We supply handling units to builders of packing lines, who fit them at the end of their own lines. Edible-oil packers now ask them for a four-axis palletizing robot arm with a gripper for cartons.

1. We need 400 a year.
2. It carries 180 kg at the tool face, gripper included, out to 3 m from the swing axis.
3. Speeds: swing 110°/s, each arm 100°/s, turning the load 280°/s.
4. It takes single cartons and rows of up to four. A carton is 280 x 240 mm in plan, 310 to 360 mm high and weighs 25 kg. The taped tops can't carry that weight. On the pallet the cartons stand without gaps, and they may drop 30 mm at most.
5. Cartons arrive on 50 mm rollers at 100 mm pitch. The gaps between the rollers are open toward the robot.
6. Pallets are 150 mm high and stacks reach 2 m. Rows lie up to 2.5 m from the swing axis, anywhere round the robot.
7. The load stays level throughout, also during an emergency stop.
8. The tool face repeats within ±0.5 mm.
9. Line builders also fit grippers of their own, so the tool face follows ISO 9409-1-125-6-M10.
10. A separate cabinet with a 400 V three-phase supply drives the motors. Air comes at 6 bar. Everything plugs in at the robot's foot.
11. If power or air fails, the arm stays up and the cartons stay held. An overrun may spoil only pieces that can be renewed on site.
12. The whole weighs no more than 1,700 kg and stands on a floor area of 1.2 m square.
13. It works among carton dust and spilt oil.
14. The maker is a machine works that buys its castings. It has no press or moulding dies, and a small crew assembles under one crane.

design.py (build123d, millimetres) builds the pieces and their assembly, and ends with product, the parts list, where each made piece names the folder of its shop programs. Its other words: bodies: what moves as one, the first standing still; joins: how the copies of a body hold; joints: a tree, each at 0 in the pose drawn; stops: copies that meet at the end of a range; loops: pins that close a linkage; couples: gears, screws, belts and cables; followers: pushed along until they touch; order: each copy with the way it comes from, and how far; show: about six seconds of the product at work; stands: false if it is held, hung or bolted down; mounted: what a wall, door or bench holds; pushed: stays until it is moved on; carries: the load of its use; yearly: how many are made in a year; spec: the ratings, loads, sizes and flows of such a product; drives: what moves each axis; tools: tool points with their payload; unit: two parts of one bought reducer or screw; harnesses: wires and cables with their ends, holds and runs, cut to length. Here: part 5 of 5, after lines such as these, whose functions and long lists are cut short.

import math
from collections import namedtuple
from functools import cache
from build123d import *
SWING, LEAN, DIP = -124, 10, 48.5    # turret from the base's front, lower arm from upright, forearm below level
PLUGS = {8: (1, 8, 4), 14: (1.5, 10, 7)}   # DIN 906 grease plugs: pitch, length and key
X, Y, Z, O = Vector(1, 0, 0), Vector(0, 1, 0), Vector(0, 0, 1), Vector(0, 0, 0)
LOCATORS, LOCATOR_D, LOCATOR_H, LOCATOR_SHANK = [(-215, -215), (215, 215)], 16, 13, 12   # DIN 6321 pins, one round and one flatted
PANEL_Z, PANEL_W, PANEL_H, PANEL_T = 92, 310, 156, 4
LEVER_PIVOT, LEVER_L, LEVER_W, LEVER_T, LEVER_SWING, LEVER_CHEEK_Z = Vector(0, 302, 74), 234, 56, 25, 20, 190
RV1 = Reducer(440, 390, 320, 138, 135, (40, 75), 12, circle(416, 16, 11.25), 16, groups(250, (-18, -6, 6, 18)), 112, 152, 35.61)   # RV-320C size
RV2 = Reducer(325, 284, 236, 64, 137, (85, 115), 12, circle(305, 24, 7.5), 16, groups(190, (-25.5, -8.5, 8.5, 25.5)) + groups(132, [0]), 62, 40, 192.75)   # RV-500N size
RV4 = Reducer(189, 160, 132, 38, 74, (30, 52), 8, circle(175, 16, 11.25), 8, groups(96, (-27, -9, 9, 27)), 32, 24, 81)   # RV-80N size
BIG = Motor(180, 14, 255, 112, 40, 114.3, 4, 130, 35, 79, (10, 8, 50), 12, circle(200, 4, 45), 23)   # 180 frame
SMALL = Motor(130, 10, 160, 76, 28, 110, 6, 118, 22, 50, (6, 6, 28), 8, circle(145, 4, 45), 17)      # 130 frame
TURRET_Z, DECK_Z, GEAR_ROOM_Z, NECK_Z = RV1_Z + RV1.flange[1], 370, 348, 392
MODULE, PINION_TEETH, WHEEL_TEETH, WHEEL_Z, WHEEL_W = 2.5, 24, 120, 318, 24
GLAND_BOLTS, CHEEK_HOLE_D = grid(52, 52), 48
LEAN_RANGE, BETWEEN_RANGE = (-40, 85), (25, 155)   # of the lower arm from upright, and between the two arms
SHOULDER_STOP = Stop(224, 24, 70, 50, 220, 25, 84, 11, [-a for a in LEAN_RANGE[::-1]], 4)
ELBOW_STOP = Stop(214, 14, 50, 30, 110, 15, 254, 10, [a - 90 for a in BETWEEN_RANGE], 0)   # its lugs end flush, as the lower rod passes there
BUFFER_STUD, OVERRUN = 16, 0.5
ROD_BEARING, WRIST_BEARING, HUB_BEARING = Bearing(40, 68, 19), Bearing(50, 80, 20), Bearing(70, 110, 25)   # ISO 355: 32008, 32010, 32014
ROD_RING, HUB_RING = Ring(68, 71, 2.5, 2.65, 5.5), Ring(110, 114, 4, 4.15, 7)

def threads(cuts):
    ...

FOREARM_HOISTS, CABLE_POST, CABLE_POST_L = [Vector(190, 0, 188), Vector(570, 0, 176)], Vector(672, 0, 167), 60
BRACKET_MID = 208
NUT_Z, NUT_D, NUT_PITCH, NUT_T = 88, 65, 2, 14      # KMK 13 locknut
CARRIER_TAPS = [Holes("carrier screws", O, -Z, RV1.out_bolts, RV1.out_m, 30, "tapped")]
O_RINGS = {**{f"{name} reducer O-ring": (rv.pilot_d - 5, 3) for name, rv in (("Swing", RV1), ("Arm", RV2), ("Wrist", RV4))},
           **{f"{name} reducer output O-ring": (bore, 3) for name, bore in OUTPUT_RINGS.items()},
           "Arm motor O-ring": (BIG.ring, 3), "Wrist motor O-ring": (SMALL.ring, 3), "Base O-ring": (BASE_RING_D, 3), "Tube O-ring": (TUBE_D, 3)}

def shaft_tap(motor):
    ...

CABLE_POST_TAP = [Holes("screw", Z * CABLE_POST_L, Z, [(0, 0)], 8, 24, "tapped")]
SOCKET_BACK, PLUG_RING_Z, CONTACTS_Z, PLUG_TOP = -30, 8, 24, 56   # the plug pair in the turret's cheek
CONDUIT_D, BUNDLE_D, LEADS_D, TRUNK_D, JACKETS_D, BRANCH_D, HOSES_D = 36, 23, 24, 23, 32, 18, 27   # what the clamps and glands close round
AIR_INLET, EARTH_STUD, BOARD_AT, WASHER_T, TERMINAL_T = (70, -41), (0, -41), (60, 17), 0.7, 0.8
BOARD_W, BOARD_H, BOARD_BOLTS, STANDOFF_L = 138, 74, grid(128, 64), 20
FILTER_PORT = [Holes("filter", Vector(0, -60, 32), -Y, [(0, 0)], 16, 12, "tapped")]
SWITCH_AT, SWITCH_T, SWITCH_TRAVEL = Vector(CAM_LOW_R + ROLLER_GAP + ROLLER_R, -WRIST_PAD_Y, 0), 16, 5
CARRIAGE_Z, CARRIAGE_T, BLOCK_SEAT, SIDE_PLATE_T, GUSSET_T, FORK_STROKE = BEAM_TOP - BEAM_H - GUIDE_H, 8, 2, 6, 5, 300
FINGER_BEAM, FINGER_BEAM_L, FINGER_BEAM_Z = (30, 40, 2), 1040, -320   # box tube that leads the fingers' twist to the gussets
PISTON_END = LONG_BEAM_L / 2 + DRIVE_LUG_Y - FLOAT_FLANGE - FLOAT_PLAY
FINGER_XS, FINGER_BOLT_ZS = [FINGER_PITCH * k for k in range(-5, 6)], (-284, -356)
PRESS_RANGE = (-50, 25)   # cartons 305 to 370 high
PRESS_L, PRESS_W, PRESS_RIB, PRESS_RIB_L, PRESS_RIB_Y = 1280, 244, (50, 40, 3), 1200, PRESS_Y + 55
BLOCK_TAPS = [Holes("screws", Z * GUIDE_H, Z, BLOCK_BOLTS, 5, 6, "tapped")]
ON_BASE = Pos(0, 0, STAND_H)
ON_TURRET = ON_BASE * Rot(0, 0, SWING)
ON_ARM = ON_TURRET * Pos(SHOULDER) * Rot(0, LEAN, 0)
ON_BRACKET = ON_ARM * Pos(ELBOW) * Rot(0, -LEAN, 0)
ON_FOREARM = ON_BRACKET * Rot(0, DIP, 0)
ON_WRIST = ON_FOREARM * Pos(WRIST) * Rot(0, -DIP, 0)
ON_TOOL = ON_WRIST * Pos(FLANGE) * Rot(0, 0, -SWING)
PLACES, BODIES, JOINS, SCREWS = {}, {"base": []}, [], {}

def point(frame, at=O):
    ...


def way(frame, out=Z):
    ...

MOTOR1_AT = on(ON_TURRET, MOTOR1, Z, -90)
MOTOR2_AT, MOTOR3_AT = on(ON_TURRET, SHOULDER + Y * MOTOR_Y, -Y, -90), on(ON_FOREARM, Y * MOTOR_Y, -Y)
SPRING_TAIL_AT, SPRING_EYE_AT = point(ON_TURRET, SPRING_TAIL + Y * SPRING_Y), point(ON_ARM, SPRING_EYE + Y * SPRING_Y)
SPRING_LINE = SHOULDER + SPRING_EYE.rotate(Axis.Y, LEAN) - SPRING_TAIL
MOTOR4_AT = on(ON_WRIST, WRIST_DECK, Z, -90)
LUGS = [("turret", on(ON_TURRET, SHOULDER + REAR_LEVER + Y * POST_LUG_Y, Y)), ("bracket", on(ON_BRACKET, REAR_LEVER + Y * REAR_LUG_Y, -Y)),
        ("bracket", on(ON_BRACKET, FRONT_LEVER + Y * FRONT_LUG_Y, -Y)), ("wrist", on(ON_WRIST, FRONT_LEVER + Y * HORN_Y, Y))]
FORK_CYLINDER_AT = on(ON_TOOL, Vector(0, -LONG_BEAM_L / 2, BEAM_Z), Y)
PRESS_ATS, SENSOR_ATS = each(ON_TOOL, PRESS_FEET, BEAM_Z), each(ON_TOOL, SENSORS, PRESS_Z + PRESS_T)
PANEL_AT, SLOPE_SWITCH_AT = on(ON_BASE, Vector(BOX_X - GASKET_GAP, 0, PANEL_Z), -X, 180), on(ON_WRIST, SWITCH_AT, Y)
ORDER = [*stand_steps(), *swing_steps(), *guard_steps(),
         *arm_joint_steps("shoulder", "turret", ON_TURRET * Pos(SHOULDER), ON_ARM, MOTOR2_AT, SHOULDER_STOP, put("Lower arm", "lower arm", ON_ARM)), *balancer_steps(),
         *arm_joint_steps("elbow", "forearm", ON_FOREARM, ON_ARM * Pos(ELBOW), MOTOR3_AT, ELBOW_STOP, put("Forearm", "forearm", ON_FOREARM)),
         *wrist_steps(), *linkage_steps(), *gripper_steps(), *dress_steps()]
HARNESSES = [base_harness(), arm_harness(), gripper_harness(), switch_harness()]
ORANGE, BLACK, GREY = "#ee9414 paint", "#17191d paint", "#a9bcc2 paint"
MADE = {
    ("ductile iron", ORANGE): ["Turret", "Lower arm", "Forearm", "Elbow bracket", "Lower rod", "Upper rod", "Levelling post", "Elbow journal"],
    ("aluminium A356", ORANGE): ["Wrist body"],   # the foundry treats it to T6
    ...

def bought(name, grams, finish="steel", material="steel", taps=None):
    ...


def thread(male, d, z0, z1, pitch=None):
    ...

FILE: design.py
def reducer_parts(piece, name, kg, taps=None, outside="blackened steel"):
    shares = {"case": 0.3, "carrier": 0.45, "main bearing": 0.04, "seal": 0.005, "front disc": 0.06, "rear disc": 0.06, "crankshaft": 0.015}
    return {f"{piece} {part}": bought(name, round(1000 * kg * share), {"case": outside, "seal": "blackened steel"}.get(part, "steel"), taps=taps if part == "carrier" else None) for part, share in shares.items()}


def motor_parts(piece, name, motor, kg):
    parts = {"frame": (0.31, BLACK), "stator": (0.37, "copper"), "rotor": (0.24, "steel"), "brake": (0.06, "steel"), "encoder": (0.02, BLACK)}
    return {f"{piece} {part}": bought(name, round(1000 * kg * share), finish, taps=threads(shaft_tap(motor)) if part == "rotor" else None) for part, (share, finish) in parts.items()}


def bearing_parts(piece, number, b, grams):
    return {f"{piece} {part}": bought(f"tapered roller bearing {number} {b.bore}x{b.outer}x{b.width}", round(grams * share)) for part, share in (("cup", 0.35), ("cone", 0.65))}


SWING_REDUCER, ARM_REDUCER, WRIST_REDUCER = "hollow cycloidal reducer RV-320C 35.61:1", "cycloidal reducer RV-500N 192.75:1", "cycloidal reducer RV-80N 81:1"
GAS_SPRING, GUIDE = "nitrogen balancer cylinder 35 kN, 160 stroke", "linear guide HGH20, 640 long"
SLOPE_SWITCH = "roller plunger safety limit switch 24 V, two positive-opening contacts, M12 socket"
CHEEK_PLUGS = "hybrid circular connector, 600 V, 12 power, 23 signal and one air contact"
FORK_CYLINDER = "pneumatic cylinder ISO 15552 50x300 with rear flange, two switches, throttles and pilot check valves"
PRESS_CYLINDER = "guided pneumatic cylinder 40x75 with two switches, throttles and pilot check valves"
PIECES = {
    **{name: {"folder": name.lower().replace(" ", "_"), "material": material, "finish": finish} for (material, finish), names in MADE.items() for name in names},
    **reducer_parts("Swing reducer", SWING_REDUCER, 80, threads(CARRIER_TAPS)), **reducer_parts("Arm reducer", ARM_REDUCER, 57), **reducer_parts("Wrist reducer", WRIST_REDUCER, 9.3, outside=ORANGE),
    "Centre gear": bought(SWING_REDUCER, 13500), "Arm input gear": bought(ARM_REDUCER, 1900), "Wrist input gear": bought(WRIST_REDUCER, 350),
    **{name: {"bought": f"ORING {bore:g}x{cord:g}"} for name, (bore, cord) in O_RINGS.items()},
    **motor_parts("Arm motor", "AC servo motor 400 V 5.5 kW 35 Nm at 1500 rpm, 4000 rpm at most, 24 V brake, safety-rated absolute encoder", BIG, 30),
    **motor_parts("Wrist motor", "AC servo motor 400 V 1.8 kW 11.5 Nm at 1500 rpm, 4000 rpm at most, 24 V brake, safety-rated absolute encoder", SMALL, 11),
    "Arm motor key": bought("parallel key DIN 6885 A 10x8x50", 30), "Wrist motor key": bought("parallel key DIN 6885 A 6x6x28", 8),
    **bearing_parts("Rod bearing", 32008, ROD_BEARING, 270), **bearing_parts("Wrist bearing", 32010, WRIST_BEARING, 370), **bearing_parts("Hub bearing", 32014, HUB_BEARING, 840),
    **{f"Gear bearing {ring}": bought("ball bearing 61824 120x150x16", 290) for ring in ("inner", "outer")},
    **{piece: bought(f"lip seal {size}", grams, "black rubber", "rubber NBR") for piece, size, grams in
       (("Rod seal", "52x68x8", 18), ("Wrist seal", "62x80x8", 24), ("Hub seal", "85x110x10", 50), ("Tube seal", "100x120x12", 55))},
    "Locknut": bought("self-locking shaft nut KMK 13 M65x2", 220, taps=thread(False, NUT_D, 0, NUT_T, NUT_PITCH)),
    "Gas spring cylinder": bought(GAS_SPRING, 10000, BLACK), "Gas spring rod": bought(GAS_SPRING, 7000, "chrome"),
    **{f"Spring bearing {ring}": bought("spherical plain bearing GE40 40x62x28, PTFE fabric, sealed", 160) for ring in ("inner", "outer")},
    **{piece: bought(f"one-shot steel crash buffer {stop.d}x{stop.h}, {stop.kn} kN over {stop.stroke} mm, with an M12 stud", grams, "blackened steel", taps=thread(True, 12, 0, -BUFFER_STUD))
       for piece, stop, grams in (("Shoulder buffer", SHOULDER_STOP, 560), ("Elbow buffer", ELBOW_STOP, 230))},
    **{piece: bought(f"two-turn spiral retaining ring {ring.bore}x{ring.t} for a DIN 472 groove", grams, material="spring steel")
       for piece, ring, grams in (("Rod retaining ring", ROD_RING, 22), ("Hub retaining ring", HUB_RING, 73))},
    **{f"{piece} locating pin": bought(f"locating pin DIN 6321 {form} {LOCATOR_D}x{LOCATOR_H}, hardened", grams) for piece, form, grams in (("Round", "B", 30), ("Flatted", "C", 24))},
    **{piece: bought(f"screw plug DIN 906 M{m}x{PLUGS[m][0]}", grams, "zinc steel", taps=thread(True, m, 0, -PLUGS[m][1], PLUGS[m][0])) for piece, m, grams in (("Vent plug", 8, 2.5), ("Outlet plug", 14, 10))},
    "Slope switch": bought(SLOPE_SWITCH, 100, "dark grey paint", "zinc"), "Slope plunger": bought(SLOPE_SWITCH, 15),
    "Cable post": bought(f"hexagon spacer M8x{CABLE_POST_L}, male and female", 65, "zinc steel", taps=thread(True, 8, 0, -14) + threads(CABLE_POST_TAP)),
    "Lever pin": bought("shoulder screw ISO 7379 25x40 M20 12.9", 330, "blackened steel", taps=thread(True, 20, 0, -27)),
    "Wave spring": {**bought("bearing preload wave spring for a 150 bore, 400 N at 3 high", 13, material="spring steel"), "flexible": True},
    "Anchor bolt": bought("wedge anchor M16 with nut and washer", 140, "zinc steel"),
    **{f"Washer M{m}": {"bought": f"ISO7089 M{m}"} for m in (5, 8)},
    "Grease nipple": bought("grease nipple DIN 71412 M8x1", 6, "brass", taps=thread(True, 8, 0, -8, PLUGS[8][0])),
    "Dowel": {"bought": "ISO2338 10x20"}, "Piston nut": {"bought": "ISO10511 M16x1.5"}, "Inlet nut": {"bought": "ISO4035 M16"}, "Earth nut": {"bought": "ISO4032 M6"},
    "Lock washer": bought("toothed lock washer DIN 6798 A 6.4", 0.3, "zinc steel"),
    "Standoff": bought(f"hexagon spacer M3x{STANDOFF_L}, tapped through", 3.5, "brass", "brass", thread(False, 3, 0, STANDOFF_L)),
    **{piece: bought(f"two-shell cable clamp {bore}", 60, "black plastic", "PA6") for piece, bore in
       (("Trunk clamp", TRUNK_D), ("Conduit clamp", CONDUIT_D), ("Cable clamp", BUNDLE_D), ("Lead clamp", LEADS_D), ("Small clamp", BRANCH_D), ("Hose clamp", HOSES_D))},
    "Trumpet clamp": bought(f"two-shell cable clamp {HOSES_D} with trumpet", 75, "black plastic", "PA6"),
    **{tube + " plug": bought("ribbed end plug for box tube {}x{}x{}".format(*section), grams, "black plastic", "PE") for tube, section, grams in (("Finger beam", FINGER_BEAM, 6), ("Press rib", PRESS_RIB, 10))},
    "Cheek socket": bought(f"flanged socket of a {CHEEK_PLUGS}", 210, "dark grey paint", "aluminium", thread(True, CHEEK_HOLE_D - 2, PLUG_RING_Z - 1, CONTACTS_Z, 1.5)),
    "Conduit gland": bought(f"plug of a {CHEEK_PLUGS}, with a gland for conduit {CONDUIT_D}", 220, "dark grey paint", "aluminium", thread(False, CHEEK_HOLE_D - 2, PLUG_RING_Z, CONTACTS_Z, 1.5)),
    "Guard gland": bought(f"split flanged EMC cable gland {JACKETS_D} with screen brush", 260, "nickel", "brass"),
    "Tie mount": bought("cable tie stand-off mount", 40, "black plastic", "PA6"),
    "Panel socket": bought("heavy-duty bulkhead connector 16B, 500 V, four modules", 280, "aluminium", "aluminium"),
    "Air inlet": bought("bulkhead push-in union M16 for 8 mm hose", 45, "nickel", "brass", thread(True, 16, 0, -20)),
    "Valve island": bought("IO-Link valve island, three 5/3 exhaust-centre valves 24 V 1 W, six input sockets, with silencers", 1300, "aluminium", "aluminium", threads(FILTER_PORT)),
    "Air filter": bought("air filter and regulator with gauge and pressure switch, 10 bar", 500, "white plastic", "aluminium", thread(True, 16, 0, 10)),
    **{f"Slot nut M{m}": bought(f"T-slot nut 8 M{m}", 15, "zinc steel", taps=thread(False, m, -1.5, -11.6)) for m in (5, 6, 8)},
    "Guide rail": bought(GUIDE, 1400), "Guide block": bought(GUIDE, 330, taps=threads(BLOCK_TAPS)),
    "Fork cylinder": bought(FORK_CYLINDER, 2300, "aluminium", "aluminium"),
    "Fork piston": bought(FORK_CYLINDER, 1200, "chrome", taps=thread(True, 16, PISTON_END, PISTON_END + 42, 1.5)),
    "Press cylinder": bought(PRESS_CYLINDER, 1650, "aluminium", "aluminium"), "Press piston": bought(PRESS_CYLINDER, 950, "chrome"),
    "Carton sensor": bought("photoelectric sensor 24 V 1 W", 140, "black plastic", "ABS"),
    **{name: {"bought": f"ISO4762 M{m}x{length} 12.9", "finish": "blackened steel"} for name, (m, length) in SCREWS.items()}}

ACROSS, UP = way(ON_TURRET, Y), [0, 0, 1]
BETWEEN_ARMS = 90 + LEAN - DIP


def hinge(name, carrier, moves, at, axis=ACROSS, **more):
    return {"name": name, "type": "hinge", "on": carrier, "moves": moves, "at": at, "axis": axis, **more}


def drive(joint, motor, number, rated, peak, speed):
    return {"joint": joint, "by": [f"{motor} stator-{number}", f"{motor} rotor-{number}"], "rated": rated, "peak": peak, "speed": speed, "brake": True}


product = {
    "name": "Four-axis palletizing robot with carton gripper",
    "yearly": 400,
    "pieces": PIECES,
    "bodies": BODIES,
    "joins": JOINS,   # screws are torqued, with medium threadlocker
    # The controller ties shoulder and elbow together: it keeps the gripper off stand and floor, and the forearm within the range that the slope switch guards.
    # "after" names a pose in which an axis has its whole range. Axis 4 has no hard stop; with this gripper's hoses it is set to half its range
    "joints": [
        hinge("swing", "base", "turret", point(ON_BASE, Z * TURRET_Z), UP, range=[-180 - SWING, 180 - SWING]),
        hinge("shoulder", "turret", "lower arm", point(ON_ARM, Y * 50), range=[a - LEAN for a in LEAN_RANGE], after={"elbow": -20}),
        hinge("elbow", "lower arm", "forearm", point(ON_FOREARM, Y * 50), range=[BETWEEN_ARMS - a for a in BETWEEN_RANGE[::-1]], after={"swing": -90 - SWING, "shoulder": 30, "flange": 90 + SWING}),
        hinge("wrist", "forearm", "wrist", point(ON_WRIST)),
        hinge("flange", "wrist", "tool", point(ON_TOOL, Z * 50), UP, range=[-360, 360], after={"elbow": -20}),
        hinge("bracket", "lower arm", "bracket", point(ON_BRACKET, Y * BRACKET_MID)),
        hinge("lower rod", "turret", "lower rod", point(LUGS[0][1], Z * 45)),
        hinge("upper rod", "bracket", "upper rod", point(LUGS[2][1], Z * 45)),
        hinge("spring tail", "turret", "spring cylinder", SPRING_TAIL_AT),
        {"name": "spring stroke", "type": "slide", "on": "spring cylinder", "moves": "spring rod", "at": SPRING_TAIL_AT, "axis": way(ON_TURRET, SPRING_LINE)},
        hinge("stop lever", "base", "stop lever", point(ON_BASE, LEVER_PIVOT + Y * (LEVER_T / 2)), [0, 1, 0], range=[-2 * LEVER_SWING, 0], holds_by="load"),
        hinge("centre gear", "turret", "centre gear", point(ON_BASE, Z * GEAR_ROOM_Z), UP),
        hinge("swing rotor", "turret", "swing rotor", point(MOTOR1_AT), UP),
        hinge("shoulder rotor", "turret", "shoulder rotor", point(MOTOR2_AT)),
        hinge("elbow rotor", "forearm", "elbow rotor", point(MOTOR3_AT)),
        hinge("flange rotor", "wrist", "flange rotor", point(MOTOR4_AT), UP),
        {"name": "fork", "type": "slide", "on": "tool", "moves": "fork", "at": point(FORK_CYLINDER_AT), "axis": way(ON_TOOL, Y), "range": [0, FORK_STROKE]},
        {"name": "press", "type": "slide", "on": "tool", "moves": "press", "at": point(PRESS_ATS[0]), "axis": UP, "range": list(PRESS_RANGE)},
        {"name": "slope plunger", "type": "slide", "on": "wrist", "moves": "slope plunger", "at": point(SLOPE_SWITCH_AT, (18, 0, SWITCH_T / 2)), "axis": way(ON_WRIST, X), "range": [0, SWITCH_TRAVEL]}],
    "stops": [{"joint": joint, "at": end, "between": [f"{name} piston-1", f"{name} cylinder-1"]} for joint, name, ends in (("fork", "Fork", (0, FORK_STROKE)), ("press", "Press", PRESS_RANGE)) for end in ends]
             + [{"joint": "stop lever", "at": end, "between": ["Stop lever-1", "Base-1"]} for end in (-2 * LEVER_SWING, 0)]
             + [{"joint": "slope plunger", "at": end, "between": ["Slope plunger-1", "Slope switch-1"]} for end in (0, SWITCH_TRAVEL)],
    "followers": [{"joint": "stop lever", "between": ["Stop lever-1", "Turret-1"], "pushed": True}, {"joint": "slope plunger", "between": ["Slope plunger-1", "Cam cap-1"], "toward": -1}],
    "loops": [{"between": ["lower rod", "bracket"], "at": point(LUGS[1][1], Z * 45), "axis": ACROSS},
              {"between": ["upper rod", "wrist"], "at": point(LUGS[3][1], Z * 45), "axis": ACROSS},
              {"between": ["spring rod", "lower arm"], "at": SPRING_EYE_AT, "axis": ACROSS}],
    "couples": [{"follows": "centre gear", "drive": "swing", "ratio": -RV1.ratio, "between": ["Centre gear-1", "Swing reducer crankshaft-1"], "unit": True},
                {"follows": "swing rotor", "drive": "centre gear", "ratio": -WHEEL_TEETH / PINION_TEETH, "between": ["Pinion-1", "Centre gear-1"]},
                {"follows": "shoulder rotor", "drive": "shoulder", "ratio": RV2.ratio, "between": ["Arm input gear-1", "Arm reducer carrier-1"], "unit": True},
                {"follows": "elbow rotor", "drive": "elbow", "ratio": -RV2.ratio, "between": ["Arm input gear-2", "Arm reducer carrier-2"], "unit": True},
                {"follows": "flange rotor", "drive": "flange", "ratio": RV4.ratio, "between": ["Wrist input gear-1", "Wrist reducer carrier-1"], "unit": True}],
    # Axes 1 to 3 are rated by their reducers, axis 4 by its motor at 80 % efficiency, the cylinders at 5 and 6 bar.
    # In a full row of four, an end carton is clamped with 310 N at 5 bar, where the pressure switch opens, and with 370 at 6.
    # Fingers (friction 0.3) and pad (0.6) then hold it with 350 and 400 N; a swing at full speed and reach asks 340 at most.
    "drives": [drive("swing", "Arm motor", 1, 3136, 7840, 110), drive("shoulder", "Arm motor", 2, 4900, 12250, 100), drive("elbow", "Arm motor", 3, 4900, 12250, 100),
               drive("flange", "Wrist motor", 1, 740, 1850, 280),
               {"joint": "fork", "by": ["Fork cylinder-1", "Fork piston-1"], "rated": 980, "peak": 1170, "speed": 500},
               {"joint": "press", "by": ["Press cylinder-1", "Press piston-1"], "rated": 1250, "peak": 1500, "speed": 300}],
    # At full reach 180 kg ask 10300 N m of the shoulder; the balancer takes 4000. The 6300 left are 33 N m at the motor, and a cycle's mean is 3900.
    # The balancer tilts the reducer's bearings with 5.6 kN m and a swing at rated torque adds 2.8, of the 11 that they bear (22 for moments).
    "tools": [{"on": "Tool flange-1", "at": point(ON_TOOL), "payload_kg": 180}],
    "harnesses": HARNESSES,
    "order": ORDER,
    "show": [{"move": {"press": -24}, "seconds": 0.4},
             {"move": {"shoulder": -12, "elbow": -22}, "seconds": 0.9},
             {"move": {"swing": 110, "flange": -90, "shoulder": 20, "elbow": -48}, "seconds": 1.6},
             {"move": {"shoulder": 48, "elbow": -52}, "seconds": 0.9},
             {"move": {"fork": FORK_STROKE, "press": PRESS_RANGE[1]}, "seconds": 0.7},
             {"move": {"shoulder": 15, "elbow": -45}, "seconds": 0.8},
             {"move": {"swing": 0, "flange": 0, "shoulder": 0, "elbow": 0}, "seconds": 1.6},
             {"move": {"fork": 0, "press": 0}, "seconds": 0.7}],
    "carries": [{"on": [f"Finger-{k + 1}" for k in range(len(FINGER_XS))], "newtons": 2600},   # the fork's own rating of 1100, and the clamp; the robot's 180 kg leave 100 beside the gripper
                {"on": ["Press plate-1"], "newtons": 1500, "way": UP}],
    "spec": {"grams": 1480000,
             "mates": [["Tool flange-1", "PCD 125"]],
             "flows": [{"of": "air", "bar": 6, "in": point(PANEL_AT, (*AIR_INLET, PANEL_T + 18)), "out": point(PANEL_AT, (*AIR_INLET, PANEL_T - 18)), "bore": 5}]},
    "stands": False,
    "mounted": [f"{piece}-{k + 1}" for piece in ("Stand foot", "Anchor bolt") for k in range(len(PLACES[piece]))]}
